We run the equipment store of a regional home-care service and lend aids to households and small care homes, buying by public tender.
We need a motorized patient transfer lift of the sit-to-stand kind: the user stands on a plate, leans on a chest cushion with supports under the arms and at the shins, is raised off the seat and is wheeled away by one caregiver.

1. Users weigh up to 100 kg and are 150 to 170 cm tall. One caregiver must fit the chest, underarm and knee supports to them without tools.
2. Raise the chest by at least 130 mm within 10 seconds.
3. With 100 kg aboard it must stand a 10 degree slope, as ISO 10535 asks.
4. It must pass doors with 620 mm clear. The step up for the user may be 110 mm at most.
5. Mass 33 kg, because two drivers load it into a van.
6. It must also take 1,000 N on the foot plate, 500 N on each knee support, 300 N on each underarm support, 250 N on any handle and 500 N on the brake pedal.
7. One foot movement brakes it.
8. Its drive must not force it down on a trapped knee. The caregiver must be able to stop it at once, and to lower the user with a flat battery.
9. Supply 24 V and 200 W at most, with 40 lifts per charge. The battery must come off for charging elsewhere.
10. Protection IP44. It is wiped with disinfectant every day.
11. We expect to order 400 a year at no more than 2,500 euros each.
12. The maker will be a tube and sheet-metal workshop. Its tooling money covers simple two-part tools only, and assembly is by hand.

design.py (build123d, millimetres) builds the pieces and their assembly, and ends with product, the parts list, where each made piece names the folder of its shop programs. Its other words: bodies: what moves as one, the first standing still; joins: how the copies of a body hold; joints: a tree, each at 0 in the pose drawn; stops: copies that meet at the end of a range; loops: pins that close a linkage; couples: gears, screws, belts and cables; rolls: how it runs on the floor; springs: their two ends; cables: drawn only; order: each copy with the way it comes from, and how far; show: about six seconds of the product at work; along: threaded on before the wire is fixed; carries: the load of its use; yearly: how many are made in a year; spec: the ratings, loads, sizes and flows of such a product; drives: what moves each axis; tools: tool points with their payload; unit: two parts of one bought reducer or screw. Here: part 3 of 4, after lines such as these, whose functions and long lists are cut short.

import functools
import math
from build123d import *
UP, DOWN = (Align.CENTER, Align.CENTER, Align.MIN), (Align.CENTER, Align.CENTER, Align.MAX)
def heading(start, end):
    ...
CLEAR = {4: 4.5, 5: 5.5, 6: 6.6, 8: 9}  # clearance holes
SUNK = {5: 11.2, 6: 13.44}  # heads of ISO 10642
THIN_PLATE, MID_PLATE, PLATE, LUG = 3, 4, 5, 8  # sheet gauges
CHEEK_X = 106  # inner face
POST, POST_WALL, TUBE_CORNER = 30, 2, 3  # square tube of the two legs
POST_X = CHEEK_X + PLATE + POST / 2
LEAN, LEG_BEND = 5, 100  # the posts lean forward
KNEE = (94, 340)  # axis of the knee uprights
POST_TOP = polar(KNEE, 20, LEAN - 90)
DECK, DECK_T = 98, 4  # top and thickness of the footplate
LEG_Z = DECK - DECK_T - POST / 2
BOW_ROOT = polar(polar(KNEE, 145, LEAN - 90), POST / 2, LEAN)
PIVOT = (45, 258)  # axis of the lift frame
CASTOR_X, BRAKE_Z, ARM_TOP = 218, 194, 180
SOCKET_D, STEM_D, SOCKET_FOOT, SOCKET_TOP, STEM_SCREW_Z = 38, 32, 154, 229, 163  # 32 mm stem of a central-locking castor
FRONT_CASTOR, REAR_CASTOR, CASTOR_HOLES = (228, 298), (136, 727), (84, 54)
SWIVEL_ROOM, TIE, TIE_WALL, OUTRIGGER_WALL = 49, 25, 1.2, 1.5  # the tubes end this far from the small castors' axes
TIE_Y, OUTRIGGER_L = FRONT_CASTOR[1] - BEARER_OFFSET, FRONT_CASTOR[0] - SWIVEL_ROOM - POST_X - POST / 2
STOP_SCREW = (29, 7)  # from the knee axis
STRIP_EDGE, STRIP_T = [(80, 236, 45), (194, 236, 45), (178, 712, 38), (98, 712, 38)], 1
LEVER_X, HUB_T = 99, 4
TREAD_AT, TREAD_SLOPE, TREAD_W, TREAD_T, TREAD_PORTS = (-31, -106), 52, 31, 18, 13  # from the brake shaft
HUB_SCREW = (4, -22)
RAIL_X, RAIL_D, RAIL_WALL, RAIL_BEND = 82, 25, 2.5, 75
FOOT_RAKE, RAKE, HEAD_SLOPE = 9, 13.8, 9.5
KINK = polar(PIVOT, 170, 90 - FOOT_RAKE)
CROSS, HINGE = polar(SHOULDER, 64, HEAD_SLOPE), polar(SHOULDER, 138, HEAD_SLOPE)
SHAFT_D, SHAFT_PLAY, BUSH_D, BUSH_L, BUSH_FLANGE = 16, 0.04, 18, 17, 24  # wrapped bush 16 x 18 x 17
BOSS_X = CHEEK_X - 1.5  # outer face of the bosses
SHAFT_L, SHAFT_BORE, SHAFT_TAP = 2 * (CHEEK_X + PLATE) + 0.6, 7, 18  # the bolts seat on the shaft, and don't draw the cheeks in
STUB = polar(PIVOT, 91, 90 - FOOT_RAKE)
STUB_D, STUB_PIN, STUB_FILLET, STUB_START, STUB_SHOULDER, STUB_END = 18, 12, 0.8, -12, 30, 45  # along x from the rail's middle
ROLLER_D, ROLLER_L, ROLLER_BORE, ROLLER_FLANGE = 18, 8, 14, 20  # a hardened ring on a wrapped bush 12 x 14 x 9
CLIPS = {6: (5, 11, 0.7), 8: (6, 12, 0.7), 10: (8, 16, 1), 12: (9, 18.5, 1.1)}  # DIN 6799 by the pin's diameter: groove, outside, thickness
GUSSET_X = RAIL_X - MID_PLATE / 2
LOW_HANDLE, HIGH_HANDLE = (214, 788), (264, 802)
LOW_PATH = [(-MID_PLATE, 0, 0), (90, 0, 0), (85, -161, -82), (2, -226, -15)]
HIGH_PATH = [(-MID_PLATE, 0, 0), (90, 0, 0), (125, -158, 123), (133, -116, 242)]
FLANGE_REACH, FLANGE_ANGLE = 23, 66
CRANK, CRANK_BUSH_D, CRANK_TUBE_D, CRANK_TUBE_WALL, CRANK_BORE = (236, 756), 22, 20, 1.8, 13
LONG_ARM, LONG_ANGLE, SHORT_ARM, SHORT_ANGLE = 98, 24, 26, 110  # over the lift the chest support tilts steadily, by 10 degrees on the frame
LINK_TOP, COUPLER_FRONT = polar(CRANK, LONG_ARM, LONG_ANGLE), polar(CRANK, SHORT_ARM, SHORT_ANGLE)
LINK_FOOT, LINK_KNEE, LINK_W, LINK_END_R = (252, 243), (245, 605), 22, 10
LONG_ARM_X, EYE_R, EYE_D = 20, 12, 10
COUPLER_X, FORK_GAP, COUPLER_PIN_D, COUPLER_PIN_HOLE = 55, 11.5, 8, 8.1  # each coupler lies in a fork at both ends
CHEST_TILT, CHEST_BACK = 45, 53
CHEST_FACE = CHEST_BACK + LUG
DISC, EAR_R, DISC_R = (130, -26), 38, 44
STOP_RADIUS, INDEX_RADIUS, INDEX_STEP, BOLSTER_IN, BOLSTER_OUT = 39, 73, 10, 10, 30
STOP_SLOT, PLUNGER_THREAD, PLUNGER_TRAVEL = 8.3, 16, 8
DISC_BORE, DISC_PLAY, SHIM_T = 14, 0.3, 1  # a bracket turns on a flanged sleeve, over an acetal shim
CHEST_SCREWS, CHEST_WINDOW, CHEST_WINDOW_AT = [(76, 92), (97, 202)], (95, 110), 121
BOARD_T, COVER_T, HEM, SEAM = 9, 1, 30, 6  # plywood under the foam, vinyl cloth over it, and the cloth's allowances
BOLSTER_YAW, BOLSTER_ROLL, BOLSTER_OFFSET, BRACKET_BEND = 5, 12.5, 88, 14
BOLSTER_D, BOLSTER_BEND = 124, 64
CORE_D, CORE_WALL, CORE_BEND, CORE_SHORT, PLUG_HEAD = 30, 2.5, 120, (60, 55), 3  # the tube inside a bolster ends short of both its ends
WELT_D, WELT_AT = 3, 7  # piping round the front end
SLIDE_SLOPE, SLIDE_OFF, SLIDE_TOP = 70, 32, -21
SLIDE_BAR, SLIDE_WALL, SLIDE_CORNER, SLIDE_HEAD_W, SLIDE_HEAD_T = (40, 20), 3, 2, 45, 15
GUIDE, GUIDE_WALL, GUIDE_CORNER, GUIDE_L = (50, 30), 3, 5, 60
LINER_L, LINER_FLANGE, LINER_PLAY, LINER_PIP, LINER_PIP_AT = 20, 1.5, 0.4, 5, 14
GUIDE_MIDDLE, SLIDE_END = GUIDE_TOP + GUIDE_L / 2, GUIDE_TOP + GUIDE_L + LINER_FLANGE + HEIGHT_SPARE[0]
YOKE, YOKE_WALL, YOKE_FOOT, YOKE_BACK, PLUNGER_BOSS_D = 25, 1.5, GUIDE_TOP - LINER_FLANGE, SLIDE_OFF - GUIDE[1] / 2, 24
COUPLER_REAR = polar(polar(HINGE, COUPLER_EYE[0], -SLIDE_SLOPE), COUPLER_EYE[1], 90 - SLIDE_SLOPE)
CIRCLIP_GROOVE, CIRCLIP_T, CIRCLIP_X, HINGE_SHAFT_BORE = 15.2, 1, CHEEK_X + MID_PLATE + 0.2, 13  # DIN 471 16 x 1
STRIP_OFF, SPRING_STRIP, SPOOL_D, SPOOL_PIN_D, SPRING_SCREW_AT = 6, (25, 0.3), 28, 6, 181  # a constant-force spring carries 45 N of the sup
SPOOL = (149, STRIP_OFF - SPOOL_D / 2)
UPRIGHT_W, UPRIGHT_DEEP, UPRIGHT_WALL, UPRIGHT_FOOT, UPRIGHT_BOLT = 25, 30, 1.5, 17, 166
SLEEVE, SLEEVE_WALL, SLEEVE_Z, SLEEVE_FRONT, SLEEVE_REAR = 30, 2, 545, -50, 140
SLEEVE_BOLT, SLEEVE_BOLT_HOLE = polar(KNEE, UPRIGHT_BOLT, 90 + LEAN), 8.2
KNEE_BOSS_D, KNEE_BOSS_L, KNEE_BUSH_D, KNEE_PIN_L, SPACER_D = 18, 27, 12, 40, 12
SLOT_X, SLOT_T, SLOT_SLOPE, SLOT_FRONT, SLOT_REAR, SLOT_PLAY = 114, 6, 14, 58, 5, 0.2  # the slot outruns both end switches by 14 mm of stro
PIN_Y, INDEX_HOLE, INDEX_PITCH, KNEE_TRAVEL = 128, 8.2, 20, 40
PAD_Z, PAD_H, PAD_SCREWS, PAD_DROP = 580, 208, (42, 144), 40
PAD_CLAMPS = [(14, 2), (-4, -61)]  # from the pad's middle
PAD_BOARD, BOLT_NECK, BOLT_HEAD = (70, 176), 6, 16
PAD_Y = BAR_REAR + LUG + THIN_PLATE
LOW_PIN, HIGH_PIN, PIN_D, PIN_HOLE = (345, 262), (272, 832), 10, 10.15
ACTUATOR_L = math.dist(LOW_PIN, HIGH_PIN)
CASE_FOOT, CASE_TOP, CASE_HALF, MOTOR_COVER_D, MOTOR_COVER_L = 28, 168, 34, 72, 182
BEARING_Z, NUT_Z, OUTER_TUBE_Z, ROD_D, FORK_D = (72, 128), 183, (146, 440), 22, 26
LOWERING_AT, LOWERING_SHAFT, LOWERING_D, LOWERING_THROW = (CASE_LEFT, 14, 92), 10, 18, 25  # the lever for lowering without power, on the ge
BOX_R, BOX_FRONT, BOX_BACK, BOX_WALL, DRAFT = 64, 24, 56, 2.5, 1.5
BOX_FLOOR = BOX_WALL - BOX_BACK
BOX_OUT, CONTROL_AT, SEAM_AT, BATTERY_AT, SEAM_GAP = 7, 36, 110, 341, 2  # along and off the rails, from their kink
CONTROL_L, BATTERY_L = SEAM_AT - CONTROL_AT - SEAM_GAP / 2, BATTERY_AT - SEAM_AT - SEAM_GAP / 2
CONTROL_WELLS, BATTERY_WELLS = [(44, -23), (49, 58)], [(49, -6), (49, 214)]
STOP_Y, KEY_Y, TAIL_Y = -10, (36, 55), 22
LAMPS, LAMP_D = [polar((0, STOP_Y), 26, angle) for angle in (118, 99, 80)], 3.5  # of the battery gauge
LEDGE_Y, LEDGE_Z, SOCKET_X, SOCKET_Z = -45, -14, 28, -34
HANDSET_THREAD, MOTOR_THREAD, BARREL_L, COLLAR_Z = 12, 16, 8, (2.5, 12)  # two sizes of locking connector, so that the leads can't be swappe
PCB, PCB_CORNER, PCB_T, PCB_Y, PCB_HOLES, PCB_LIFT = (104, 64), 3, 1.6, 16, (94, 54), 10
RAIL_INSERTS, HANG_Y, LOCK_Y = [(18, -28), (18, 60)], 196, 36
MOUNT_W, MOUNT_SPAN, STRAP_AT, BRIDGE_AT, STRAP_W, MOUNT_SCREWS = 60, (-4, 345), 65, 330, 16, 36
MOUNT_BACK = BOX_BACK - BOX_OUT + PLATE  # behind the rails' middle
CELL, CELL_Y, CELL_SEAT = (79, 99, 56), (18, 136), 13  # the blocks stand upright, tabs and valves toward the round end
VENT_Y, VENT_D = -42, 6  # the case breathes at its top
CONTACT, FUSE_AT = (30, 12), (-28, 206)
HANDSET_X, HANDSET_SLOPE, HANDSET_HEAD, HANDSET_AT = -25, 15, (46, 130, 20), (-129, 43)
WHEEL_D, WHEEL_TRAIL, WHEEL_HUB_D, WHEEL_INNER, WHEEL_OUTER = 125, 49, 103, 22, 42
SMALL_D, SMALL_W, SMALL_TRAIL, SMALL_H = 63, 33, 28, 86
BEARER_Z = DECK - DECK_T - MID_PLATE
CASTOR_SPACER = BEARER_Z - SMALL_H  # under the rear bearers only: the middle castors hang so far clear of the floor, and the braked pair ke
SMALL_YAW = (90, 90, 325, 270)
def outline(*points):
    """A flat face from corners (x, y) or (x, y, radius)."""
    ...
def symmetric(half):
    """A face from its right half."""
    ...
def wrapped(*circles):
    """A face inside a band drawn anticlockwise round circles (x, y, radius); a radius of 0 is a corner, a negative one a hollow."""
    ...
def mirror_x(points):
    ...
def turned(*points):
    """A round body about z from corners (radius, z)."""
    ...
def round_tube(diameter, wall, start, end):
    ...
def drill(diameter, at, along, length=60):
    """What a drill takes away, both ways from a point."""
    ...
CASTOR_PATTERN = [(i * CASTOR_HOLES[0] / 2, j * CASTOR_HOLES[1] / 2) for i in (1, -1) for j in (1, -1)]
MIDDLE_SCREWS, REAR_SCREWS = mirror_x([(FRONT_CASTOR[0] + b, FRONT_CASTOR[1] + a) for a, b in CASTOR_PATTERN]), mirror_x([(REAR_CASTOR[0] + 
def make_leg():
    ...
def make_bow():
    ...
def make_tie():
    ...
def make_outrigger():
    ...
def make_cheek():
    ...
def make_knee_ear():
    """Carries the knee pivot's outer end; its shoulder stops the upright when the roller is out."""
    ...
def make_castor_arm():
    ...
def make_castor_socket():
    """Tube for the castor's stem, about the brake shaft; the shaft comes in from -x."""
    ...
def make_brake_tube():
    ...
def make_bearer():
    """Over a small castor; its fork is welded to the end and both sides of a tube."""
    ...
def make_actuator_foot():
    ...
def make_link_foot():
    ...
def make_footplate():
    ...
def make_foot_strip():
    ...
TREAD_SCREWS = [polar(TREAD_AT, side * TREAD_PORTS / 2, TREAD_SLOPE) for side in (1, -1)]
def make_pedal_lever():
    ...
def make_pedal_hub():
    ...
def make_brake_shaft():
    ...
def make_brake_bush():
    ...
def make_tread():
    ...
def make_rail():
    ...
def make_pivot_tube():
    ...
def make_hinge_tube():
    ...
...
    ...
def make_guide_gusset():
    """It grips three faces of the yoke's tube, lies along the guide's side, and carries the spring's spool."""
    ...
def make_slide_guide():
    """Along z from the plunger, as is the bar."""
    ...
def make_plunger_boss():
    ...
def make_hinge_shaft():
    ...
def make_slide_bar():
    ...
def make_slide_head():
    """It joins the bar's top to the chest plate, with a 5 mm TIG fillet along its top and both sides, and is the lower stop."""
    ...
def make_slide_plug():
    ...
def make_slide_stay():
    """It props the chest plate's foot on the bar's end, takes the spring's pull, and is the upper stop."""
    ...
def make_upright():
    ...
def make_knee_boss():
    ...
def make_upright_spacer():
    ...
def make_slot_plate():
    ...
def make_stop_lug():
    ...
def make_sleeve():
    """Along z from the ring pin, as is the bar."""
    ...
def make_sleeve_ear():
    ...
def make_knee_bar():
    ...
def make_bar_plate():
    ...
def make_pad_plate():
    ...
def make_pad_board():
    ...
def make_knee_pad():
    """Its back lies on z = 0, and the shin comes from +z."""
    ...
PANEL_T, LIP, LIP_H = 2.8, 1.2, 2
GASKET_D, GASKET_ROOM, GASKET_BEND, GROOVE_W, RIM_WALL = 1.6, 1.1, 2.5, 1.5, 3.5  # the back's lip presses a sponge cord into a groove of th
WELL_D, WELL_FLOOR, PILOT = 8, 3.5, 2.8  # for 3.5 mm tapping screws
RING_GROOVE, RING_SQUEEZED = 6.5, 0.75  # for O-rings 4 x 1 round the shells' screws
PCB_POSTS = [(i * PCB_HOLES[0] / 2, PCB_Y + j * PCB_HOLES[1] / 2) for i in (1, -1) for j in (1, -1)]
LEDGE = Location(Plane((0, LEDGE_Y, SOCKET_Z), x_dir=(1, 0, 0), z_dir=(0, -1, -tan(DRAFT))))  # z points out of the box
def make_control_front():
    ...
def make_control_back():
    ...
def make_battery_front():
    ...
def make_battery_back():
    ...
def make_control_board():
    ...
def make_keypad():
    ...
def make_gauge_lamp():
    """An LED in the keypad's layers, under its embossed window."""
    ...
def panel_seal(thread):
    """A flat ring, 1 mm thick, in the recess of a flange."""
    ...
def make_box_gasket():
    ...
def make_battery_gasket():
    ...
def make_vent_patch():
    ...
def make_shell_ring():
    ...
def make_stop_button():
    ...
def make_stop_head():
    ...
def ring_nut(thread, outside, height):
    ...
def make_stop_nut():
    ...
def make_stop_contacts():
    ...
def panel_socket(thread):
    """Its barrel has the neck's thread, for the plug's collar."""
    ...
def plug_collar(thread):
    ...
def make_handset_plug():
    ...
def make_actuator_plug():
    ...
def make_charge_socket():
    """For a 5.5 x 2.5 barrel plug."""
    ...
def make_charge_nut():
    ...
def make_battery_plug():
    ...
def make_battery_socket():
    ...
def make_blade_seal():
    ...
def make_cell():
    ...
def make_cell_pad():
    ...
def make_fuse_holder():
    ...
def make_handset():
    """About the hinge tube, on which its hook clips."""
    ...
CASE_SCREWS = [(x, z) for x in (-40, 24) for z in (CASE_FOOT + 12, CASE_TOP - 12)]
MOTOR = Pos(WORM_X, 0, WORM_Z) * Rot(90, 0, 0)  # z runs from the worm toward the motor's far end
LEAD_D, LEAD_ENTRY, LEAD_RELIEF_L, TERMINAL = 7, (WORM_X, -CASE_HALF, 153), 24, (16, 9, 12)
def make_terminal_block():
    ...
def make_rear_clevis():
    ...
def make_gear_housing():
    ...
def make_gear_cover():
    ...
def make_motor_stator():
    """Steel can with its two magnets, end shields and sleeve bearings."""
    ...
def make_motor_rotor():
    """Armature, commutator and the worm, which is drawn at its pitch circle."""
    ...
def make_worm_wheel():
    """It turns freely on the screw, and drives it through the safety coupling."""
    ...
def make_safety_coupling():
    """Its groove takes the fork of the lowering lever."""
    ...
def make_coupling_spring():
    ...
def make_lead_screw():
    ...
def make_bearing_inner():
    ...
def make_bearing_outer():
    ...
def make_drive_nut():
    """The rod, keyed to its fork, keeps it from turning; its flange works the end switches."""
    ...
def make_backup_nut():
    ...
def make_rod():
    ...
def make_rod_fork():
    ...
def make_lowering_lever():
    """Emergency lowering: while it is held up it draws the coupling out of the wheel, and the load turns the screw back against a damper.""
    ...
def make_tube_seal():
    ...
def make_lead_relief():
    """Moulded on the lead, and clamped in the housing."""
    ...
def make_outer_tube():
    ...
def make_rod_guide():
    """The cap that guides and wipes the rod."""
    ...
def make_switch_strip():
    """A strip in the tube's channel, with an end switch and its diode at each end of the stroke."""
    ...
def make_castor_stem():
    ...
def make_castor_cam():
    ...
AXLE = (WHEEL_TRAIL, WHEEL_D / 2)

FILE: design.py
def make_castor_body():
    with BuildPart() as body:
        with BuildSketch(Plane.YZ):
            add(wrapped((*AXLE, 57), (20, 118, 16), (-10, 118, 16), (22, 55, 48)))
        extrude(amount=WHEEL_INNER - 1, both=True)
        fillet(body.edges().group_by(Axis.X)[0] + body.edges().group_by(Axis.X)[-1], 12)
        add(turned((0, 60), (20, 60), (30, 110, 200), (30.5, 137.5), (29.8, 138), (30.5, 138.5), (30.5, 150.8, 7), (0, 150.8)))
        with BuildSketch(Plane.YZ):  # hood over the wheels
            with Locations(AXLE):
                Circle(WHEEL_D / 2 + 5)
            add(outline((-12, 86), (70, 110), (70, 140), (-12, 140)), mode=Mode.INTERSECT)
        extrude(amount=29, both=True)
        for side in (1, -1):
            add(drill(WHEEL_D + 4, (side * (WHEEL_INNER + 14), *AXLE), (1, 0, 0), 30), mode=Mode.SUBTRACT)
        add(drill(12.2, (0, *AXLE), (1, 0, 0)), mode=Mode.SUBTRACT)
        add(turned((0, 111.8), (13.1, 111.8), (13.1, 118.1), (10.05, 118.1), (10.05, 152), (0, 152)), mode=Mode.SUBTRACT)
    return body.part


def make_castor_wheels():
    r = WHEEL_HUB_D / 2
    half = [(6, WHEEL_INNER - 0.7), (12, WHEEL_INNER - 0.7), (12, WHEEL_INNER + 10), (r - 4, WHEEL_INNER + 10), (r - 4, WHEEL_INNER), (r, WHEEL_INNER), (r, WHEEL_OUTER, 1), (r - 3, WHEEL_OUTER), (r - 4, WHEEL_OUTER - 1), (20, WHEEL_OUTER + 3, 150), (0, WHEEL_OUTER + 3)]
    with BuildPart() as wheels:
        add(turned(*half, *[(p[0], -p[1], *p[2:]) for p in reversed(half)]))
    return wheels.part


def make_castor_tyre():
    half = (WHEEL_OUTER - WHEEL_INNER) / 2
    with BuildPart() as tyre:
        add(turned((WHEEL_HUB_D / 2, -half), (WHEEL_D / 2, -half, 7), (WHEEL_D / 2, half, 7), (WHEEL_HUB_D / 2, half)))
    return tyre.part


SMALL_AXLE, SMALL_BOLT = (-SMALL_TRAIL, SMALL_D / 2 - SMALL_H), 8
SMALL_RACE = [(32, -10.1), (32, -13), (30, -13), (30, -15)]  # its rim holds the dust ring


def make_small_castor_plate():
    with BuildPart() as plate:
        with BuildSketch():
            RectangleRounded(CASTOR_HOLES[0] + 16, CASTOR_HOLES[1] + 16, 8)
            with Locations(CASTOR_PATTERN):
                Circle(3.5, mode=Mode.SUBTRACT)
        extrude(amount=-3)
        add(turned((0, -3), (26, -3), (30, -10), (5, -10), (5, -18.2), (8, -18.2), (7, -20), (0, -20)))  # upper race and king pin
    return plate.part


def make_small_castor_fork():
    inside = SMALL_W + 6
    with BuildPart() as fork_:
        with BuildSketch(Plane.YZ):
            add(outline((inside / 2, -80), (inside / 2 + 3, -80), (inside / 2 + 3, -15, 6), (-inside / 2 - 3, -15, 6), (-inside / 2 - 3, -80), (-inside / 2, -80), (-inside / 2, -18, 3), (inside / 2, -18, 3)))
        extrude(amount=60, both=True)
        extrude(Plane.XZ * wrapped((*SMALL_AXLE, 10), (4, -42, 28), (33, -15, 0), (-40, -15, 0)), amount=30, both=True, mode=Mode.INTERSECT)
        add(turned((0, -10.1), *SMALL_RACE, (0, -15)))  # lower race
        Hole(5.1)
        add(drill(SMALL_BOLT, (SMALL_AXLE[0], 0, SMALL_AXLE[1]), (0, 1, 0)), mode=Mode.SUBTRACT)
        with Locations((SMALL_AXLE[0], inside / 2, SMALL_AXLE[1])):  # for the axle's square neck
            Box(SMALL_BOLT, 8, SMALL_BOLT, mode=Mode.SUBTRACT)
    return fork_.part


def make_small_castor_seal():
    """The dust ring round the swivel's races."""
    with BuildPart() as seal:
        add(turned(*SMALL_RACE, (33.5, -15, 0.5), (33.5, -8, 1.5), (30.3, -8), (30.3, -10.1)))
    return seal.part


def make_small_castor_axle():
    """A square-necked bolt with a dome nut."""
    r, half = SMALL_BOLT / 2, SMALL_W / 2 + 6
    with BuildPart() as axle:
        add(turned((0, -half - 4.5), (8, -half - 4.5, 4), (8, -half), (r, -half), (r, half + 6), (6.2, half + 6), (6.2, half + 15, 6), (0, half + 15)))
        with Locations((0, 0, -half)):
            Box(SMALL_BOLT, SMALL_BOLT, 3, align=UP)
        with BuildSketch(Plane.XY.offset(half)):
            RegularPolygon(6.5, 6, major_radius=False)
        extrude(amount=6.5)
    return axle.part


def make_small_castor_wheel():
    half = [(4.1, SMALL_W / 2 + 2.8), (9, SMALL_W / 2 + 2.8), (9, SMALL_W / 2 - 3), (22, SMALL_W / 2 - 3), (23, SMALL_W / 2), (SMALL_D / 2, SMALL_W / 2, 5)]
    with BuildPart() as wheel:
        add(turned(*half, *[(p[0], -p[1], *p[2:]) for p in reversed(half)]))
    return wheel.part


# ---- Bought: fasteners and fittings
def screw(kind, d, length):
    """Its head bears on z = 0 (a countersunk one is flush there), and its shank points to -z."""
    r = d / 2
    across, high, key = {"button": {4: (7.6, 2.2, 2.5), 5: (9.5, 2.75, 3), 6: (10.5, 3.3, 4), 8: (14, 4.4, 5)}, "cap": {6: (10, 6, 5)}, "sunk": {6: (SUNK[6], 0, 4)}, "hex": {8: (13, 5.3, 0)}}[kind][d]
    with BuildPart() as part:
        add(turned((0, -length), (r - 0.1 * d, -length), (r, 0.1 * d - length), (r, 0), (0, 0)))
        if kind == "hex":
            with BuildSketch():
                RegularPolygon(across / 2, 6, major_radius=False)
            extrude(amount=high)
        else:
            add(turned((0, 0), *{"button": [(across / 2, 0), (across / 2, high * 0.2), (across * 0.33, high, high), (0, high)], "cap": [(across / 2, 0), (across / 2, high, 0.5), (0, high)], "sunk": [(across / 2, 0), (0, -across / 2)]}[kind]))
            with BuildSketch(Plane.XY.offset(high)):
                RegularPolygon(key / 2, 6, major_radius=False)
            extrude(amount=-0.4 * d, mode=Mode.SUBTRACT)
    return part.part


def tapping_screw(d, length):
    with BuildPart() as part:
        add(turned((0, -length), (0.1 * d, -length), (d / 2, 0.8 * d - length), (d / 2, 0), (0.94 * d, 0), (0.94 * d, 0.82 * d, 0.4 * d), (0, 0.82 * d)))
        with Locations((0, 0, 0.82 * d)):
            Box(d, 0.2 * d, 0.8 * d, mode=Mode.SUBTRACT)
            Box(0.2 * d, d, 0.8 * d, mode=Mode.SUBTRACT)
    return part.part


def shoulder_screw(d, length, thread, reach, head, high):
    """The shoulder's end seats on z = 0."""
    with BuildPart() as part:
        add(turned((0, -reach), (thread / 2 - 0.5, -reach), (thread / 2, 0.5 - reach), (thread / 2, 0), (d / 2 - 0.02, 0), (d / 2 - 0.02, length), (head / 2, length), (head / 2, length + high, 0.6), (0, length + high)))
        with BuildSketch(Plane.XY.offset(length + high)):
            RegularPolygon(d / 4, 6, major_radius=False)
        extrude(amount=-0.6 * high, mode=Mode.SUBTRACT)
    return part.part


def make_carriage_bolt():
    high, length, plain = 3.5, 20, 5
    dome = (BOLT_HEAD ** 2 / 4 + high ** 2) / (2 * high)
    with BuildPart() as bolt:
        with Locations((0, 0, high - dome)):
            Sphere(dome)
        split(bisect_by=Plane.XY, keep=Keep.TOP)
        Box(BOLT_NECK, BOLT_NECK, 4, align=DOWN)
        add(turned((0, -length), (2.4, -length), (3, 0.6 - length), (3, -plain), (2.675, -plain), (2.675, 0), (0, 0)))
    return bolt.part


def nut(d, across, high, collar=0):
    with BuildPart() as part:
        with BuildSketch():
            RegularPolygon(across / 2, 6, major_radius=False)
        extrude(amount=high)
        if collar:
            with Locations((0, 0, high)):
                Cone(0.47 * across, 0.4 * across, collar, align=UP)
        Hole(d / 2)
    return part.part


def washer(bore, outside, thick):
    return round_tube(outside, (outside - bore) / 2, 0, thick)


def wrapped_bush(bore, length, flange):
    """A flanged PTFE-lined bush with a 1 mm wall; the flange's underside seats on z = 0."""
    r = bore / 2
    return turned((r + 0.9, 1), (r, 0.1), (r, 1 - length), (r + 0.7, 1 - length), (r + 1, 1.6 - length), (r + 1, 0), (flange / 2, 0), (flange / 2, 1))


def e_clip(pin):
    groove, outside, thick = CLIPS[pin]
    throat, mouth = 0.41 * groove, 0.62 * groove
    with BuildPart() as clip:
        with BuildSketch():
            Circle(outside / 2)
            Circle(groove / 2, mode=Mode.SUBTRACT)
            add(outline((0, throat), (throat, throat), (outside / 2, mouth), (outside / 2, -mouth), (throat, -throat), (0, -throat)), mode=Mode.SUBTRACT)
        extrude(amount=thick)
    return clip.part


FORK_FLATS, COUPLER_FORK, SPOOL_FORK, CLIP_PLAY = FORK_D - 4, FORK_GAP + 2 * THIN_PLATE, GUIDE[0] + 2 * THIN_PLATE, 0.3


def clevis_pin(d, grip_):
    """Its head bears on z = 0."""
    groove = -grip_ - CLIP_PLAY - CLIPS[d][2] - 0.1
    with BuildPart() as pin:
        add(turned((0, 0.3 * d), (0.75 * d, 0.3 * d, 0.8), (0.75 * d, 0), (d / 2, 0), (d / 2, groove - 1.9), (d / 2 - 0.7, groove - 2.6), (0, groove - 2.6)))
        add(clip_groove(d, groove), mode=Mode.SUBTRACT)
    return pin.part

def make_circlip():
    """DIN 471, as it sits in its groove."""
    inner, lug, width, gap, wide, hole = CIRCLIP_GROOVE / 2, 3.7, 2.2, 3.3, 3.4, 1.7
    across = (gap + wide) / 2
    with BuildPart() as ring:
        with BuildSketch():
            with Locations((0, 0.2 * width)):
                Circle(inner + 0.8 * width)
            with Locations((-across, -0.6 * inner), (across, -0.6 * inner)):
                Rectangle(wide, inner + lug, align=(Align.CENTER, Align.MAX))
            Circle(inner + lug, mode=Mode.INTERSECT)
            Circle(inner, mode=Mode.SUBTRACT)
            Rectangle(gap, inner + 2 * lug, align=(Align.CENTER, Align.MAX), mode=Mode.SUBTRACT)
            with Locations(mirror_x([(across, -math.sqrt((inner + lug - hole) ** 2 - across ** 2))])):
                Circle(hole / 2, mode=Mode.SUBTRACT)
        extrude(amount=CIRCLIP_T)
    return ring.part


def make_guide_liner():
    """Its flange seats on z = 0, and two pips snap into the guide's walls."""
    wide, deep = (size - 2 * GUIDE_WALL for size in GUIDE)
    with BuildPart() as liner:
        with BuildSketch():
            RectangleRounded(GUIDE[0] - 1, GUIDE[1] - 1, GUIDE_CORNER - 0.5)
        extrude(amount=LINER_FLANGE)
        with BuildSketch():
            RectangleRounded(wide, deep, GUIDE_CORNER - GUIDE_WALL)
        extrude(amount=-LINER_L)
        add(drill(LINER_PIP, (0, 0, -LINER_PIP_AT), (0, 1, 0), deep + 1.6))
        with BuildSketch():
            RectangleRounded(*[size + LINER_PLAY for size in SLIDE_BAR], SLIDE_CORNER)
        extrude(amount=LINER_L, both=True, mode=Mode.SUBTRACT)
    return liner.part


def make_spring_spool():
    """With the part of the strip that is coiled on it."""
    half = [(SPOOL_PIN_D / 2 + 0.1, GUIDE[0] / 2 - 0.4), (5.5, GUIDE[0] / 2 - 0.4), (5.5, SPRING_STRIP[0] / 2), (SPOOL_D / 2 - SPRING_STRIP[1], SPRING_STRIP[0] / 2)]
    with BuildPart() as spool:
        add(turned(*half, *[(r, -z) for r, z in reversed(half)]))
    return spool.part


def make_spring_strip():
    """The part that is drawn off the spool, from its screw."""
    with BuildPart() as strip:
        with BuildSketch():
            add(symmetric([(SPRING_STRIP[0] / 2, SPOOL[0] - SPRING_SCREW_AT), (SPRING_STRIP[0] / 2, 8, 5)]))
            Circle(CLEAR[4] / 2, mode=Mode.SUBTRACT)
        extrude(amount=-SPRING_STRIP[1])
    return strip.part


PLUNGER_L, PLUNGER_HEX = 26, 8


def make_plunger_body():
    """Its thread ends on z = 0, and the knob lies toward +z."""
    r = PLUNGER_THREAD / 2
    with BuildPart() as body:
        add(turned((0, 0), (r - 0.9, 0), (r, 0.9), (r, PLUNGER_L), (0, PLUNGER_L)))
        with BuildSketch(Plane.XY.offset(PLUNGER_L)):
            RegularPolygon(19 / 2, 6, major_radius=False)
        extrude(amount=PLUNGER_HEX)
        Hole(4.03)
    return body.part


def make_plunger():
    knob = PLUNGER_L + PLUNGER_HEX + 0.3
    with BuildPart() as plunger:
        add(turned((0, -PLUNGER_TRAVEL), (3.4, -PLUNGER_TRAVEL), (3.98, 0.6 - PLUNGER_TRAVEL), (3.98, knob), (9.5, knob), (9, knob + 11, 8), (17, knob + 19, 4), (11, knob + 29, 10), (0, knob + 29)))
    return plunger.part


def make_core_plug():
    r = CORE_D / 2 - CORE_WALL
    with BuildPart() as plug:
        add(turned((0, PLUG_HEAD), (CORE_D / 2, PLUG_HEAD), (CORE_D / 2, 0), (r, 0), (r, -10), (r - 1, -11), (r - 2, -11), (r - 2, 0), (0, 0)))
    return plug.part


def make_welt():
    with BuildPart() as welt:
        add(turned((BOLSTER_D / 2, 0), (BOLSTER_D / 2 + WELT_D / 2, 0, 1.2), (BOLSTER_D / 2 + WELT_D / 2, WELT_D, 1.2), (BOLSTER_D / 2, WELT_D)))
    return welt.part


def make_tee_nut():
    with BuildPart() as tee:
        add(turned((3, 1.3), (3, -7.7), (3.85, -7.7), (3.85, 0), (9.5, 0), (9.5, 1.3)))
    return tee.part


def nut_cap(skirt):
    with BuildPart() as cap:
        add(turned((0, 0), (9.5, 0), (9, 18, 6), (0, 18)))
        if skirt:
            add(turned((12.2, -2), (13.5, -2), (13.5, 3, 2), (9, 3), (9, 0), (12.2, 0)))
        with BuildSketch():
            RegularPolygon(12.92 / 2, 6, major_radius=False)  # tight on 13 across flats
        extrude(amount=14.5, mode=Mode.SUBTRACT)
    return cap.part


def make_dome_cap():
    r = SOCKET_D / 2 + 1.5
    with BuildPart() as cap:
        add(turned((0, 20), (r, 20, 19), (r, 0), (STEM_D / 2, 0), (STEM_D / 2, -3), (STEM_D / 2 + 0.35, -3.5), (STEM_D / 2 + 0.35, -6), (STEM_D / 2 - 0.5, -8), (STEM_D / 2 - 2.5, -8), (STEM_D / 2 - 2.5, 15, 12), (0, 15)))
    return cap.part


def make_sleeve_plug():
    with BuildPart() as plug:
        with BuildSketch():
            RectangleRounded(SLEEVE, SLEEVE, 4)
        extrude(amount=7)
        fillet(plug.edges().group_by(Axis.Z)[-1], 3.5)
        with BuildSketch():
            RectangleRounded(SLEEVE - 2 * SLEEVE_WALL, SLEEVE - 2 * SLEEVE_WALL, 1.5)
            RectangleRounded(21, 21, 1, mode=Mode.SUBTRACT)
        extrude(amount=-13)
    return plug.part


PIN_EYE_Z, PIN_RING_R = 8.6, 11.6


def make_ring_pin():  # its sprung ball, just under the sleeve, is drawn pressed in
    with BuildPart() as pin:
        add(turned((0, -38.5), (2.8, -38.5), (4, -37.3), (4, 0), (6, 0), (6, 2.5), (4, 2.5), (4, 11.5, 0.8), (0, 11.5)))
        with Locations((5, 0, 2.5), (-5, 0, 2.5)):
            Box(6, 10, 10, align=UP, mode=Mode.SUBTRACT)
        add(drill(2.8, (0, 0, PIN_EYE_Z), (1, 0, 0)), mode=Mode.SUBTRACT)
    return pin.part


def make_pin_ring():
    with BuildPart() as ring:
        with Locations(Pos(0, 0, PIN_EYE_Z + PIN_RING_R) * Rot(90, 0, 0)):
            Torus(PIN_RING_R, 0.9)
    return ring.part


def make_thumb_screw():
    with BuildPart() as part:
        add(turned((0, -12), (2.5, -12), (2.5, 0), (5, 0), (5, 7.5), (10, 7.5), (10, 11.5), (0, 11.5)))
    return part.part


def make_clamp_nut():
    """A high knurled nut, turned by hand; its collar bears on z = 0."""
    with BuildPart() as part:
        add(turned((3, 0), (6, 0), (6, 10), (12, 10), (12, 15), (3, 15)))
    return part.part


def insert(d):
    return round_tube(d + 1, 0.5, -6, 0)


# ---- Places
def side(x, at=(0, 0), turn=0):
    """For a piece drawn as seen from the right: its z runs along x from there."""
    return Location(Plane((x, *at), x_dir=(0, 1, 0), z_dir=(1, 0, 0))) * Rot(0, 0, turn)


def inward(x, at):
    """The same, with z toward -x."""
    return side(x, at) * Rot(180, 0, 0)


def reflected(vector):
    return Vector(-vector.X, vector.Y, vector.Z)


def plates(place, thickness=0):
    """Right and left copy of a piece that is the same on both faces."""
    far = Plane(place * Pos(0, 0, thickness))
    return [place, Location(Plane(reflected(far.origin), x_dir=reflected(far.x_dir), z_dir=-reflected(far.z_dir)))]


def twins(*places):
    """Right copies, then left ones, of a piece that is the same on both sides of its xz plane."""
    return [*places, *[Location(Plane(reflected(p.origin), x_dir=reflected(p.x_dir), z_dir=reflected(p.z_dir))) for p in map(Plane, places)]]


def shifted(x, place):
    return [Pos(x, 0, 0) * place, Pos(-x, 0, 0) * place]


def fork_plates(at, turn, thickness):
    """The outer plates of both couplers' forks, then the inner ones."""
    return [place for x in (COUPLER_X + FORK_GAP / 2, COUPLER_X - FORK_GAP / 2 - thickness) for place in plates(side(x, at, turn), thickness)]


def each(places, piece):
    return [place * piece for place in places]


FLIP = Rot(180, 0, 0)
CHEEK_OUT = CHEEK_X + PLATE
EAR_X, UPRIGHT_OUT, KNEE_PIN_X = POST_X + POST / 2, POST_X + UPRIGHT_W / 2, CHEEK_X + KNEE_PIN_L
GUSSET_OUT, LINK_X = GUSSET_X + MID_PLATE, LONG_ARM_X + PLATE + 1
CHEST = Pos(0, *HINGE) * Rot(-CHEST_TILT, 0, 0)
SLIDE = Pos(0, *HINGE) * Rot(-SLIDE_SLOPE, 0, 0)
GUIDE_AXIS = SLIDE * Pos(0, GUIDE_MIDDLE, SLIDE_OFF) * Rot(-90, 0, 0)  # z runs down the slide
RAILS = Pos(0, *KINK) * Rot(90 - RAKE, 0, 0)
CONTROL, BATTERY = RAILS * Pos(0, CONTROL_AT, BOX_OUT), RAILS * Pos(0, BATTERY_AT, BOX_OUT) * Rot(0, 0, 180)
WELLS = [box * Pos(*at) for box, wells in ((CONTROL, CONTROL_WELLS), (BATTERY, BATTERY_WELLS)) for at in mirror_x(wells)]
BLOCKS = [BATTERY * Pos(0, y, BOX_FLOOR + CELL_SEAT) * Rot(0, 0, 180) for y in CELL_Y]
BOARD = CONTROL * Pos(0, PCB_Y, BOX_FLOOR + PCB_LIFT)
PANEL = CONTROL * Pos(0, STOP_Y, BOX_FRONT)
ACTUATOR = Pos(0, *LOW_PIN) * Rot(heading(LOW_PIN, HIGH_PIN) - 90, 0, 0)
HANDSET = Pos(HANDSET_X, *HINGE) * Rot(HANDSET_SLOPE, 0, 0)
BRACKET = CHEST * Pos(*DISC, CHEST_FACE + SHIM_T) * Rot(0, 0, -BOLSTER_YAW)
LEFT_BRACKET = CHEST * Pos(-DISC[0], DISC[1], CHEST_FACE + SHIM_T) * Rot(0, 0, BOLSTER_YAW)
BLADE = BRACKET * Location(BLADE_PLANE)
DISC_FLANGE, PLUNGER = BRACKET * Pos(0, 0, -DISC_SLEEVE[-1][1]), CHEST * Pos(*INDEX_AT, CHEST_FACE - 0.5) * FLIP
HEIGHT_PLUNGER, PLUNGER_BOSS = (GUIDE_AXIS * Pos(-x, 0, 0) * Rot(0, -90, 0) for x in (SLIDE_BAR[0] / 2 + 0.5, GUIDE[0] / 2))
SPOOL_AXIS, SPRING_END = SLIDE * Pos(0, *SPOOL) * Rot(0, -90, 0), SLIDE * Pos(0, SPRING_SCREW_AT, STRIP_OFF)
STAY_SEATS = [SLIDE * Location(Plane(at, z_dir=-Vector(along))) for at, along in STAY_HOLES]
HANDSET_SOCKET, MOTOR_SOCKET = shifted(SOCKET_X, CONTROL * LEDGE)
PADS = shifted(POST_X, Pos(0, PAD_Y, PAD_Z) * Rot(-90, 0, 0) * Rot(0, 0, 180))  # y up, z toward the user
RING_PIN = Pos(POST_X, PIN_Y, SLEEVE_Z + SLEEVE / 2) * Rot(0, 0, 90)
CASTORS = shifted(CASTOR_X, Location())
SMALL_PLATES = [Pos(s * x, y, z) * Rot(0, 0, turn) for (x, y), z, turn in ((FRONT_CASTOR, BEARER_Z, 90), (REAR_CASTOR, SMALL_H, 0)) for s in (1, -1)]
SMALL_FORKS = [Pos(plate.position) * Rot(0, 0, yaw) for plate, yaw in zip(SMALL_PLATES, SMALL_YAW)]
SMALL_WHEELS = [place * Pos(SMALL_AXLE[0], 0, SMALL_AXLE[1]) * Rot(90, 0, 0) for place in SMALL_FORKS]
HANDLE_SCREWS = flange_screws(LOW_HANDLE) + flange_screws(HIGH_HANDLE)
COUPLER_PINS = [COUPLER_FRONT, COUPLER_REAR]
PAD_CORNERS = [(i * PAD_SCREWS[0] / 2, j * PAD_SCREWS[1] / 2) for i in (1, -1) for j in (1, -1)]
PAD_BOLTS = [(-x, z) for x, z in PAD_CLAMPS]  # as the pad sees them

if __name__ == "__main__":
    lock_nut_6, lock_nut_8, short_shoulder_screw = nut(6, 10, 5.2, 1.8), nut(8, 13, 6.8, 2.4), shoulder_screw(8, 10, 6, 11, 13, 5.5)
    assembly = Compound(children=[
        *each(shifted(POST_X, Pos(0, *POST_TOP)), make_leg()),  # Leg
        Pos(0, *BOW_ROOT) * Rot(LEAN, 0, 0) * make_bow(),  # Bow-1
        side(0, (TIE_Y, DECK - DECK_T - TIE / 2)) * make_tie(),  # Tie-1
        *each(twins(side(EAR_X, (TIE_Y, LEG_Z))), make_outrigger()),  # Outrigger
        *each(plates(side(CHEEK_X), PLATE), make_cheek()),  # Cheek
        *each(plates(side(EAR_X, KNEE), MID_PLATE), make_knee_ear()),  # Knee ear
        *each(twins(Pos(CASTOR_X, 0, ARM_TOP - THIN_PLATE)), make_castor_arm()),  # Castor arm
        *each(twins(Pos(CASTOR_X, 0, BRAKE_Z)), make_castor_socket()),  # Castor socket
        *each(twins(side(CHEEK_OUT, (0, BRAKE_Z))), make_brake_tube()),  # Brake tube
        *each(plates(Pos(*FRONT_CASTOR, BEARER_Z) * Rot(0, 0, -90), MID_PLATE) + plates(Pos(*REAR_CASTOR, BEARER_Z), MID_PLATE), make_bearer()),  # Bearer
        side(-LUG / 2, LOW_PIN) * make_actuator_foot(),  # Actuator foot-1
        side(LONG_ARM_X, LINK_FOOT) * make_link_foot(),  # Link foot-1
        Pos(0, 0, DECK - DECK_T) * make_footplate(),  # Footplate-1
        *each(plates(Pos(0, 0, DECK), STRIP_T), make_foot_strip()),  # Foot strip
        *each([Pos(*at, DECK) for at in MIDDLE_SCREWS], screw("sunk", 6, 20)),  # Footplate screw
        *each([Pos(*at, DECK) for at in REAR_SCREWS], screw("sunk", 6, 25)),  # Rear footplate screw
        *each([Pos(*at, SMALL_H) for at in REAR_SCREWS], washer(6.4, 14, CASTOR_SPACER)),  # Castor spacer
        *each([Pos(*at, z - 3) * FLIP for screws, z in ((MIDDLE_SCREWS, BEARER_Z), (REAR_SCREWS, SMALL_H)) for at in screws], lock_nut_6),  # Footplate nut
        *each(SMALL_PLATES, make_small_castor_plate()),  # Small castor plate
        *each(SMALL_FORKS, make_small_castor_fork()),  # Small castor fork
        *each(SMALL_FORKS, make_small_castor_seal()),  # Small castor seal
        *each(SMALL_WHEELS, make_small_castor_axle()),  # Small castor axle
        *each(SMALL_WHEELS, make_small_castor_wheel()),  # Small castor wheel
        *each(CASTORS, make_castor_stem()),  # Castor stem
        *each(shifted(CASTOR_X, Pos(0, 0, BRAKE_Z)), make_castor_cam()),  # Castor cam
        *each(CASTORS, make_castor_body()),  # Castor body
        *each(shifted(CASTOR_X, side(0, AXLE)), make_castor_wheels()),  # Castor wheels
        *each(twins(*[side(CASTOR_X + s * (WHEEL_INNER + WHEEL_OUTER) / 2, AXLE) for s in (1, -1)]), make_castor_tyre()),  # Castor tyre
        *each(twins(side(CASTOR_X + SOCKET_D / 2, (0, STEM_SCREW_Z)), Pos(CASTOR_X, -SOCKET_D / 2, STEM_SCREW_Z) * Rot(90, 0, 0)), screw("button", 8, 12)),  # Stem screw
        *each(shifted(CASTOR_X, Pos(0, 0, SOCKET_TOP)), make_dome_cap()),  # Dome cap
        *each(plates(side(LEVER_X, (0, BRAKE_Z)), PLATE), make_pedal_lever()),  # Pedal lever
        *each(plates(side(LEVER_X - HUB_T, (0, BRAKE_Z)), HUB_T), make_pedal_hub()),  # Pedal hub
        *each(twins(side(LEVER_X - HUB_T, (0, BRAKE_Z))), make_brake_shaft()),  # Brake shaft
        *each(twins(side(CHEEK_X, (0, BRAKE_Z))), make_brake_bush()),  # Brake bush
        side(0, (TREAD_AT[0], BRAKE_Z + TREAD_AT[1]), TREAD_SLOPE) * make_tread(),  # Tread-1
        *each(twins(*[side(LEVER_X + PLATE, (y, BRAKE_Z + z)) for y, z in TREAD_SCREWS]), screw("button", 5, 16)),  # Tread screw
        *each(twins(inward(LEVER_X - HUB_T, (HUB_SCREW[0], BRAKE_Z + HUB_SCREW[1]))), screw("button", 4, 8)),  # Hub screw
        *each(shifted(RAIL_X, Pos(0, *PIVOT)), make_rail()),  # Rail
        side(0, PIVOT) * make_pivot_tube(),  # Pivot tube-1
        side(0, HINGE) * make_hinge_tube(),  # Hinge tube-1
        side(0, CROSS, HEAD_SLOPE) * make_cross_tube(),  # Cross tube-1
        *each(twins(side(BOSS_X, PIVOT)), make_pivot_boss()),  # Pivot boss
        *each(twins(side(BOSS_X, HINGE)), make_hinge_boss()),  # Hinge boss
        side(-LUG / 2, HIGH_PIN) * make_actuator_head(),  # Actuator head-1
        *each(plates(side(GUSSET_X), MID_PLATE), make_gusset()),  # Gusset
        *each(twins(side(RAIL_X, STUB, 90 - FOOT_RAKE)), make_stub()),  # Stub
        RAILS * Pos(0, STRAP_AT, -MOUNT_BACK - THIN_PLATE) * make_box_strap(),  # Box strap-1
        RAILS * Pos(0, BRIDGE_AT, -MOUNT_BACK - THIN_PLATE) * make_box_bridge(),  # Box bridge-1
        *each(twins(side(BOSS_X, PIVOT)) + twins(side(BOSS_X, HINGE)), wrapped_bush(SHAFT_D, BUSH_L, BUSH_FLANGE)),  # Pivot bush
        side(0, PIVOT) * make_pivot_shaft(),  # Pivot shaft-1
        *each(twins(side(SHAFT_L / 2, PIVOT)), washer(8.4, 24, 2)),  # Pivot washer
        *each(twins(side(SHAFT_L / 2 + 2, PIVOT)), screw("hex", 8, 16)),  # Pivot bolt
        *each(twins(side(SHAFT_L / 2 + 2, PIVOT)), nut_cap(True)),  # Pivot cap
        *each(twins(side(RAIL_X + ROLLER_X, STUB)), make_roller()),  # Roller
        *each(twins(inward(RAIL_X + ROLLER_X, STUB)), wrapped_bush(STUB_PIN, ROLLER_L + 1, ROLLER_FLANGE)),  # Roller bush
        *each(twins(side(RAIL_X + ROLLER_X + ROLLER_L + 0.2, STUB)), washer(13, 20, ROLLER_WASHER_T)),  # Roller washer
        *each(twins(side(RAIL_X + STUB_GROOVE, STUB, 180)), e_clip(STUB_PIN)),  # Roller clip
        Pos(GUSSET_OUT, *LOW_HANDLE) * make_right_low_handle(),  # Right low handle-1
        Pos(-GUSSET_OUT, *LOW_HANDLE) * make_left_low_handle(),  # Left low handle-1
        Pos(GUSSET_OUT, *HIGH_HANDLE) * make_right_high_handle(),  # Right high handle-1
        Pos(-GUSSET_OUT, *HIGH_HANDLE) * make_left_high_handle(),  # Left high handle-1
        *each([place for at in (LOW_HANDLE, HIGH_HANDLE) for place in twins(side(GUSSET_OUT, at, FLANGE_ANGLE))], make_handle_flange()),  # Handle flange
        *each(plates(Pos(GUSSET_OUT, *LOW_HANDLE) * grip_place(LOW_PATH)), make_low_grip()),  # Low grip
        *each(plates(Pos(GUSSET_OUT, *HIGH_HANDLE) * grip_place(HIGH_PATH)), make_high_grip()),  # High grip
        *each(twins(*[side(GUSSET_OUT + MID_PLATE, at) for at in HANDLE_SCREWS]), screw("button", 8, 20)),  # Handle screw
        *each(twins(*[inward(GUSSET_X, at) for at in HANDLE_SCREWS]), lock_nut_8),  # Handle nut
        *each(twins(side(GUSSET_X, CRANK)), make_crank_bush()),  # Crank bush
        side(0, CRANK) * make_crank_tube(),  # Crank tube-1
        side(0, CRANK) * make_crank_shaft(),  # Crank shaft-1
        Pos(CRANK_PIN_X, *CRANK) * Rot(90, 0, 0) * round_tube(CRANK_PIN_D, 0.8, -CRANK_TUBE_D / 2, CRANK_TUBE_D / 2),  # Crank pin-1
        side(LONG_ARM_X, CRANK, LONG_ANGLE) * make_long_arm(),  # Long arm-1
        *each(fork_plates(CRANK, SHORT_ANGLE, THIN_PLATE), make_short_arm()),  # Short arm
        side(LINK_X, LINK_FOOT) * make_tilt_link(),  # Tilt link-1
        *each(plates(side(COUPLER_X - LUG / 2, COUPLER_FRONT, heading(*COUPLER_PINS)), LUG), make_coupler()),  # Coupler
        *each([inward(LINK_X, at) for at in (LINK_FOOT, LINK_TOP)] + twins(*[inward(COUPLER_X - LUG / 2, at) for at in COUPLER_PINS]), wrapped_bush(8, 9.5, 15)),  # Link bush
        *each([side(LONG_ARM_X + PLATE, at) for at in (LINK_FOOT, LINK_TOP)], short_shoulder_screw),  # Link screw
        *each([inward(LONG_ARM_X, at) for at in (LINK_FOOT, LINK_TOP)], nut(6, 10, 3)),  # Link lock nut
        *each(twins(side(COUPLER_X + COUPLER_FORK / 2, COUPLER_FRONT)) + twins(inward(COUPLER_X - COUPLER_FORK / 2, COUPLER_REAR)), clevis_pin(COUPLER_PIN_D, COUPLER_FORK)),  # Coupler pin
        *each(twins(inward(COUPLER_X - COUPLER_FORK / 2 - CLIP_PLAY, COUPLER_FRONT) * Rot(0, 0, 90)) + twins(side(COUPLER_X + COUPLER_FORK / 2 + CLIP_PLAY, COUPLER_REAR, 90 - SLIDE_SLOPE)), e_clip(COUPLER_PIN_D)),  # Coupler clip
        side(0, HINGE, -SLIDE_SLOPE) * Pos(YOKE_FOOT - YOKE / 2, YOKE_BACK - YOKE / 2) * make_yoke_tube(),  # Yoke tube-1
        *each(plates(side(CHEEK_X, HINGE, -SLIDE_SLOPE), MID_PLATE), make_hinge_lug()),  # Hinge lug
        *each(fork_plates(HINGE, -SLIDE_SLOPE, THIN_PLATE), make_coupler_lug()),  # Coupler lug
        *each(plates(side(GUIDE[0] / 2, HINGE, -SLIDE_SLOPE), THIN_PLATE), make_guide_gusset()),  # Guide gusset
        GUIDE_AXIS * make_slide_guide(),  # Slide guide-1
        PLUNGER_BOSS * make_plunger_boss(),  # Plunger boss-1
        *each([GUIDE_AXIS * end * Pos(0, 0, GUIDE_L / 2) for end in (FLIP, Location())], make_guide_liner()),  # Guide liner
        side(0, HINGE) * make_hinge_shaft(),  # Hinge shaft-1
        *each(twins(side(CIRCLIP_X, HINGE)), make_circlip()),  # Hinge circlip
        HEIGHT_PLUNGER * make_plunger_body(),  # Height plunger body-1
        HEIGHT_PLUNGER * make_plunger(),  # Height plunger-1
        SPOOL_AXIS * make_spring_spool(),  # Balance spring spool-1
        SPRING_END * make_spring_strip(),  # Balance spring strip-1
        SPRING_END * Pos(0, 0, -SPRING_STRIP[1]) * FLIP * screw("button", 4, 8),  # Strip screw-1
        SPOOL_AXIS * Pos(0, 0, SPOOL_FORK / 2) * clevis_pin(SPOOL_PIN_D, SPOOL_FORK),  # Spool pin-1
        SPOOL_AXIS * Pos(0, 0, -SPOOL_FORK / 2 - CLIP_PLAY) * FLIP * e_clip(SPOOL_PIN_D),  # Spool clip-1
        GUIDE_AXIS * make_slide_bar(),  # Slide bar-1
        SLIDE * Pos(0, *SLIDE_HEAD_AT) * make_slide_head(),  # Slide head-1
        GUIDE_AXIS * Pos(0, 0, SLIDE_END - GUIDE_MIDDLE - LUG) * make_slide_plug(),  # Slide plug-1
        SLIDE * make_slide_stay(),  # Slide stay-1
        *each(STAY_SEATS[:2], screw("button", 5, 16)),  # Slide screw
        *each(STAY_SEATS[2:], screw("button", 5, 12)),  # Stay screw
        CHEST * Pos(0, 0, CHEST_BACK) * make_chest_plate(),  # Chest plate-1
        CHEST * Pos(0, 0, CHEST_FACE + COVER_T) * make_chest_board(),  # Chest board-1
        CHEST * Pos(0, 0, CHEST_FACE) * make_chest_cushion(),  # Chest cushion-1
        CHEST * Pos(0, 0, CHEST_FACE) * make_chest_cover_face(),  # Chest cover face-1
        CHEST * Pos(0, 0, CHEST_FACE) * make_chest_cover_boxing(),  # Chest cover boxing-1
        CHEST * Pos(0, 0, CHEST_FACE) * make_chest_cover_back(),  # Chest cover back-1
        *each([CHEST * Pos(*at, CHEST_FACE + COVER_T + BOARD_T) for at in mirror_x(CHEST_SCREWS)] + [pad * Pos(*at, BOARD_T) for pad in PADS for at in PAD_CORNERS], make_tee_nut()),  # Tee nut
        *each([CHEST * Pos(*at, CHEST_BACK) * FLIP for at in mirror_x(CHEST_SCREWS)] + [pad * Pos(*at, -THIN_PLATE) * FLIP for pad in PADS for at in PAD_CORNERS], screw("button", 6, 16)),  # Cushion screw with thread lock
        BRACKET * make_right_bolster_bracket(),  # Right bolster bracket-1
        LEFT_BRACKET * make_left_bolster_bracket(),  # Left bolster bracket-1
        *each(plates(BLADE), make_bolster_core()),  # Bolster core
        *each(twins(*[BLADE * end for end in CORE_ENDS]), make_core_plug()),  # Core plug
        BLADE * make_right_bolster(),  # Right bolster-1
        plates(BLADE)[1] * make_left_bolster(),  # Left bolster-1
        *each(plates(BLADE), make_bolster_cover_right_half()),  # Bolster cover right half
        *each(plates(BLADE), make_bolster_cover_left_half()),  # Bolster cover left half
        *each(twins(BLADE * Location(BOLSTER_START)), make_bolster_cover_end()),  # Bolster cover end
        *each(plates(BLADE), make_bolster_zip()),  # Bolster zip
        *each(twins(BLADE * Location(BOLSTER_START)), make_welt()),  # Bolster welt
        *each(plates(BRACKET * Pos(0, 0, -SHIM_T), SHIM_T), make_bolster_shim()),  # Bolster shim
        *each(twins(DISC_FLANGE), make_disc_sleeve()),  # Disc sleeve
        *each(twins(DISC_FLANGE * Pos(0, 0, DISC_SLEEVE[0][1]) * FLIP), screw("button", 8, 30)),  # Disc screw
        *each(twins(BRACKET * Pos(0, 0, LUG)), lock_nut_8),  # Disc nut
        *each(twins(BRACKET * Pos(0, STOP_RADIUS, 0) * FLIP), short_shoulder_screw),  # Bolster stop screw
        *each(twins(PLUNGER), make_plunger_body()),  # Index plunger body
        *each(twins(PLUNGER), make_plunger()),  # Index plunger
        *each(twins(CHEST * Pos(*INDEX_AT, CHEST_BACK) * FLIP * Rot(0, 0, 30)) + [PLUNGER_BOSS * Pos(0, 0, LUG)], nut(PLUNGER_THREAD, 24, 8)),  # Plunger lock nut
        *each(shifted(POST_X, Pos(0, *KNEE) * Rot(LEAN, 0, 0)), make_upright()),  # Upright
        *each(twins(side(POST_X - KNEE_BOSS_L / 2, KNEE)), make_knee_boss()),  # Knee boss
        *each(twins(side(POST_X - SLEEVE / 2, SLEEVE_BOLT)), make_upright_spacer()),  # Upright spacer
        *each(plates(side(SLOT_X, KNEE), SLOT_T), make_slot_plate()),  # Slot plate

        *each(plates(side(UPRIGHT_OUT - LUG, KNEE), LUG), make_stop_lug()),  # Stop lug
        *each(twins(side(UPRIGHT_OUT, (KNEE[0] + STOP_SCREW[0], KNEE[1] + STOP_SCREW[1]))), screw("cap", 6, 8)),  # Knee stop screw
        *each(twins(side(POST_X + KNEE_BOSS_L / 2, KNEE), inward(POST_X - KNEE_BOSS_L / 2, KNEE)), wrapped_bush(PIN_D, 9, 18)),  # Knee bush
        *each(twins(inward(KNEE_PIN_X, KNEE)), shoulder_screw(PIN_D, KNEE_PIN_L, 8, 13, 16, 7)),  # Knee screw
        *each(twins(side(KNEE_PIN_X, KNEE)), washer(8.4, 16, 1.6)),  # Knee washer
        *each(twins(side(KNEE_PIN_X + 1.6, KNEE), side(EAR_X + THIN_PLATE, SLEEVE_BOLT)), lock_nut_8),  # Knee nut
        *each(twins(side(KNEE_PIN_X + 1.6, KNEE), side(EAR_X + THIN_PLATE, SLEEVE_BOLT)), nut_cap(False)),  # Nut cap
        *each(shifted(POST_X, Pos(0, PIN_Y, SLEEVE_Z) * Rot(-90, 0, 0)), make_sleeve()),  # Sleeve
        *each([plate for pair in zip(*[plates(side(x, SLEEVE_BOLT), THIN_PLATE) for x in (EAR_X, CHEEK_OUT - THIN_PLATE)]) for plate in pair], make_sleeve_ear()),  # Sleeve ear
        *each(twins(inward(CHEEK_OUT - THIN_PLATE, SLEEVE_BOLT)), screw("hex", 8, 50)),  # Sleeve bolt
        *each(shifted(POST_X, Pos(0, SLEEVE_FRONT, SLEEVE_Z) * Rot(90, 0, 0)), make_sleeve_plug()),  # Sleeve plug
        *each(twins(RING_PIN), make_ring_pin()),  # Ring pin
        *each(twins(RING_PIN * Pos(0, 0, PIN_EYE_Z) * Rot(112, 0, 0) * Pos(0, 0, -PIN_EYE_Z)), make_pin_ring()),  # Pin ring
        *each(shifted(POST_X, Pos(0, PIN_Y, SLEEVE_Z) * Rot(-90, 0, 0)), make_knee_bar()),  # Knee bar
        *each([pad * Pos(0, 0, -THIN_PLATE) * Rot(0, 180, 0) for pad in PADS], make_bar_plate()),  # Bar plate
        *each([pad * Rot(0, 180, 0) for pad in PADS], make_pad_plate()),  # Pad plate
        *each([pad * Pos(0, 0, BOARD_T) * Rot(0, 180, 0) for pad in PADS], make_pad_board()),  # Pad board
        *each(PADS, make_knee_pad()),  # Knee pad
        *each([pad * Pos(*at) for pad in PADS for at in PAD_BOLTS], make_carriage_bolt()),  # Pad clamp bolt
        *each([pad * Pos(*at, -THIN_PLATE - LUG) * FLIP for pad in PADS for at in PAD_BOLTS], make_clamp_nut()),  # Pad clamp nut
        ACTUATOR * make_rear_clevis(),  # Actuator clevis-1
        ACTUATOR * make_gear_housing(),  # Actuator housing-1
        ACTUATOR * make_gear_cover(),  # Actuator cover-1
        *each([ACTUATOR * Pos(x, 6, z) * Rot(-90, 0, 0) for x, z in CASE_SCREWS], tapping_screw(4.2, 19)),  # Actuator screw
        ACTUATOR * MOTOR * make_motor_stator(),  # Motor stator-1
        ACTUATOR * MOTOR * make_motor_rotor(),  # Motor rotor with worm-1
        ACTUATOR * make_worm_wheel(),  # Worm wheel-1
        ACTUATOR * make_safety_coupling(),  # Safety coupling-1
        ACTUATOR * make_coupling_spring(),  # Coupling spring-1
        ACTUATOR * make_lead_screw(),  # Lead screw-1
        *each([ACTUATOR * Pos(0, 0, z) for z in BEARING_Z], make_bearing_inner()),  # Screw bearing inner ring
        *each([ACTUATOR * Pos(0, 0, z) for z in BEARING_Z], make_bearing_outer()),  # Screw bearing outer ring
        ACTUATOR * Pos(0, 0, NUT_Z) * make_drive_nut(),  # Drive nut-1
        ACTUATOR * Pos(0, 0, NUT_Z) * make_backup_nut(),  # Backup nut-1
        ACTUATOR * make_rod(),  # Actuator rod-1
        ACTUATOR * Pos(0, 0, ACTUATOR_L) * FLIP * make_rod_fork(),  # Actuator fork-1
        ACTUATOR * Pos(LOWERING_AT) * make_lowering_lever(),  # Lowering lever-1
        ACTUATOR * make_outer_tube(),  # Actuator tube-1
        ACTUATOR * Pos(0, 0, CASE_TOP) * make_tube_seal(),  # Tube seal-1
        ACTUATOR * Pos(LEAD_ENTRY) * Rot(90, 0, 0) * make_lead_relief(),  # Lead strain relief-1
        ACTUATOR * Pos(0, 0, OUTER_TUBE_Z[1]) * make_rod_guide(),  # Rod guide with wiper-1
        ACTUATOR * make_switch_strip(),  # End switches-1
        ACTUATOR * Pos(LEAD_ENTRY) * Pos(0, 3, 0) * make_terminal_block(),  # Terminal block-1
        *each([side(FORK_FLATS / 2, at) for at in (LOW_PIN, HIGH_PIN)], clevis_pin(PIN_D, FORK_FLATS)),  # Actuator pin
        *each([inward(-FORK_FLATS / 2 - CLIP_PLAY, at) for at in (LOW_PIN, HIGH_PIN)], e_clip(PIN_D)),  # Clip
        RAILS * Pos(0, 0, -MOUNT_BACK) * make_mounting_rail(),  # Mounting rail-1
        *each([RAILS * Pos(*at, -MOUNT_BACK - THIN_PLATE - 0.8) * FLIP for at in MOUNT_TAPS], screw("button", 4, 8)),  # Rail screw
        *each([RAILS * Pos(*at, -MOUNT_BACK - THIN_PLATE) * FLIP for at in MOUNT_TAPS], washer(4.3, 9, 0.8)),  # Rail washer
        *each([RAILS * Pos(*at, -MOUNT_BACK) * FLIP for at in MOUNT_HOLES], screw("button", 5, 12)),  # Box screw
        CONTROL * make_control_back(),  # Control back-1
        CONTROL * make_control_front(),  # Control front-1
        CONTROL * Pos(0, 0, LIP_H + GASKET_ROOM / 2) * make_box_gasket(),  # Box gasket-1
        BATTERY * Pos(0, 0, LIP_H + GASKET_ROOM / 2) * make_battery_gasket(),  # Battery gasket-1
        BATTERY * Pos(0, VENT_Y, BOX_FLOOR) * make_vent_patch(),  # Vent patch-1
        *each([at * Pos(0, 0, -RING_SQUEEZED / 2) for at in WELLS], make_shell_ring()),  # Shell screw O-ring
        BATTERY * make_battery_back(),  # Battery back-1
        BATTERY * make_battery_front(),  # Battery front-1
        *each([CONTROL * Pos(*at, -BOX_BACK) * FLIP for at in mirror_x(RAIL_INSERTS)] + [BATTERY * Pos(0, LOCK_Y, -BOX_BACK) * FLIP], insert(5)),  # Insert M5
        BATTERY * Pos(0, HANG_Y, -BOX_BACK) * FLIP * insert(4),  # Insert M4-1
        BATTERY * Pos(0, HANG_Y, -BOX_BACK) * FLIP * shoulder_screw(5, 6, 4, 8, 9, 4),  # Battery stud-1
        BATTERY * Pos(0, LOCK_Y, -BOX_BACK - PLATE) * FLIP * make_thumb_screw(),  # Thumb screw-1
        *each([at * Pos(0, 0, -WELL_FLOOR) * FLIP for at in WELLS], tapping_screw(3.5, 16)),  # Shell screw
        BOARD * make_control_board(),  # Control board-1
        *each([CONTROL * Pos(*at, BOX_FLOOR + PCB_LIFT + PCB_T) for at in PCB_POSTS] + [BATTERY * Pos(*FUSE_AT, BOX_FLOOR + PCB_LIFT + 2)], tapping_screw(2.9, 9.5)),  # Board screw
        CONTROL * Pos(0, 0, BOX_FRONT) * make_keypad(),  # Keypad-1
        *each([CONTROL * Pos(*at, BOX_FRONT) for at in LAMPS], make_gauge_lamp()),  # Gauge lamp
        PANEL * make_stop_button(),  # Stop button-1
        PANEL * panel_seal(22),  # Stop button seal-1
        PANEL * make_stop_head(),  # Stop button head-1
        PANEL * Pos(0, 0, -PANEL_T) * FLIP * make_stop_nut(),  # Stop button nut-1
        PANEL * make_stop_contacts(),  # Stop button contacts-1
        HANDSET_SOCKET * panel_socket(HANDSET_THREAD),  # Handset socket-1
        HANDSET_SOCKET * Pos(0, 0, -BOX_WALL) * FLIP * ring_nut(HANDSET_THREAD, 16, 3),  # Handset socket nut-1
        HANDSET_SOCKET * panel_seal(HANDSET_THREAD),  # Handset socket seal-1
        MOTOR_SOCKET * panel_socket(MOTOR_THREAD),  # Motor socket-1
        MOTOR_SOCKET * Pos(0, 0, -BOX_WALL) * FLIP * ring_nut(MOTOR_THREAD, 21, 3),  # Motor socket nut-1
        MOTOR_SOCKET * panel_seal(MOTOR_THREAD),  # Motor socket seal-1
        CONTROL * LEDGE * make_charge_socket(),  # Charge socket-1
        CONTROL * LEDGE * panel_seal(12),  # Charge socket seal-1
        CONTROL * LEDGE * Pos(0, 0, -BOX_WALL) * FLIP * make_charge_nut(),  # Charge socket nut-1
        HANDSET_SOCKET * make_handset_plug(),  # Handset plug-1
        HANDSET_SOCKET * plug_collar(HANDSET_THREAD),  # Handset plug collar-1
        MOTOR_SOCKET * make_actuator_plug(),  # Actuator plug-1
        MOTOR_SOCKET * plug_collar(MOTOR_THREAD),  # Actuator plug collar-1
        CONTROL * Pos(0, CONTROL_L, 0) * make_battery_plug(),  # Battery plug-1
        BATTERY * Pos(0, BATTERY_L, 0) * make_battery_socket(),  # Battery socket-1
        BATTERY * Pos(0, BATTERY_L, 0) * make_blade_seal(),  # Blade seal-1
        *each(BLOCKS, make_cell()),  # Battery block
        *each([block * Pos(0, 0, CELL[2]) for block in BLOCKS], make_cell_pad()),  # Battery pad
        BATTERY * Pos(*FUSE_AT, BOX_FLOOR + PCB_LIFT) * make_fuse_holder(),  # Fuse holder-1
        HANDSET * make_handset(),  # Handset-1
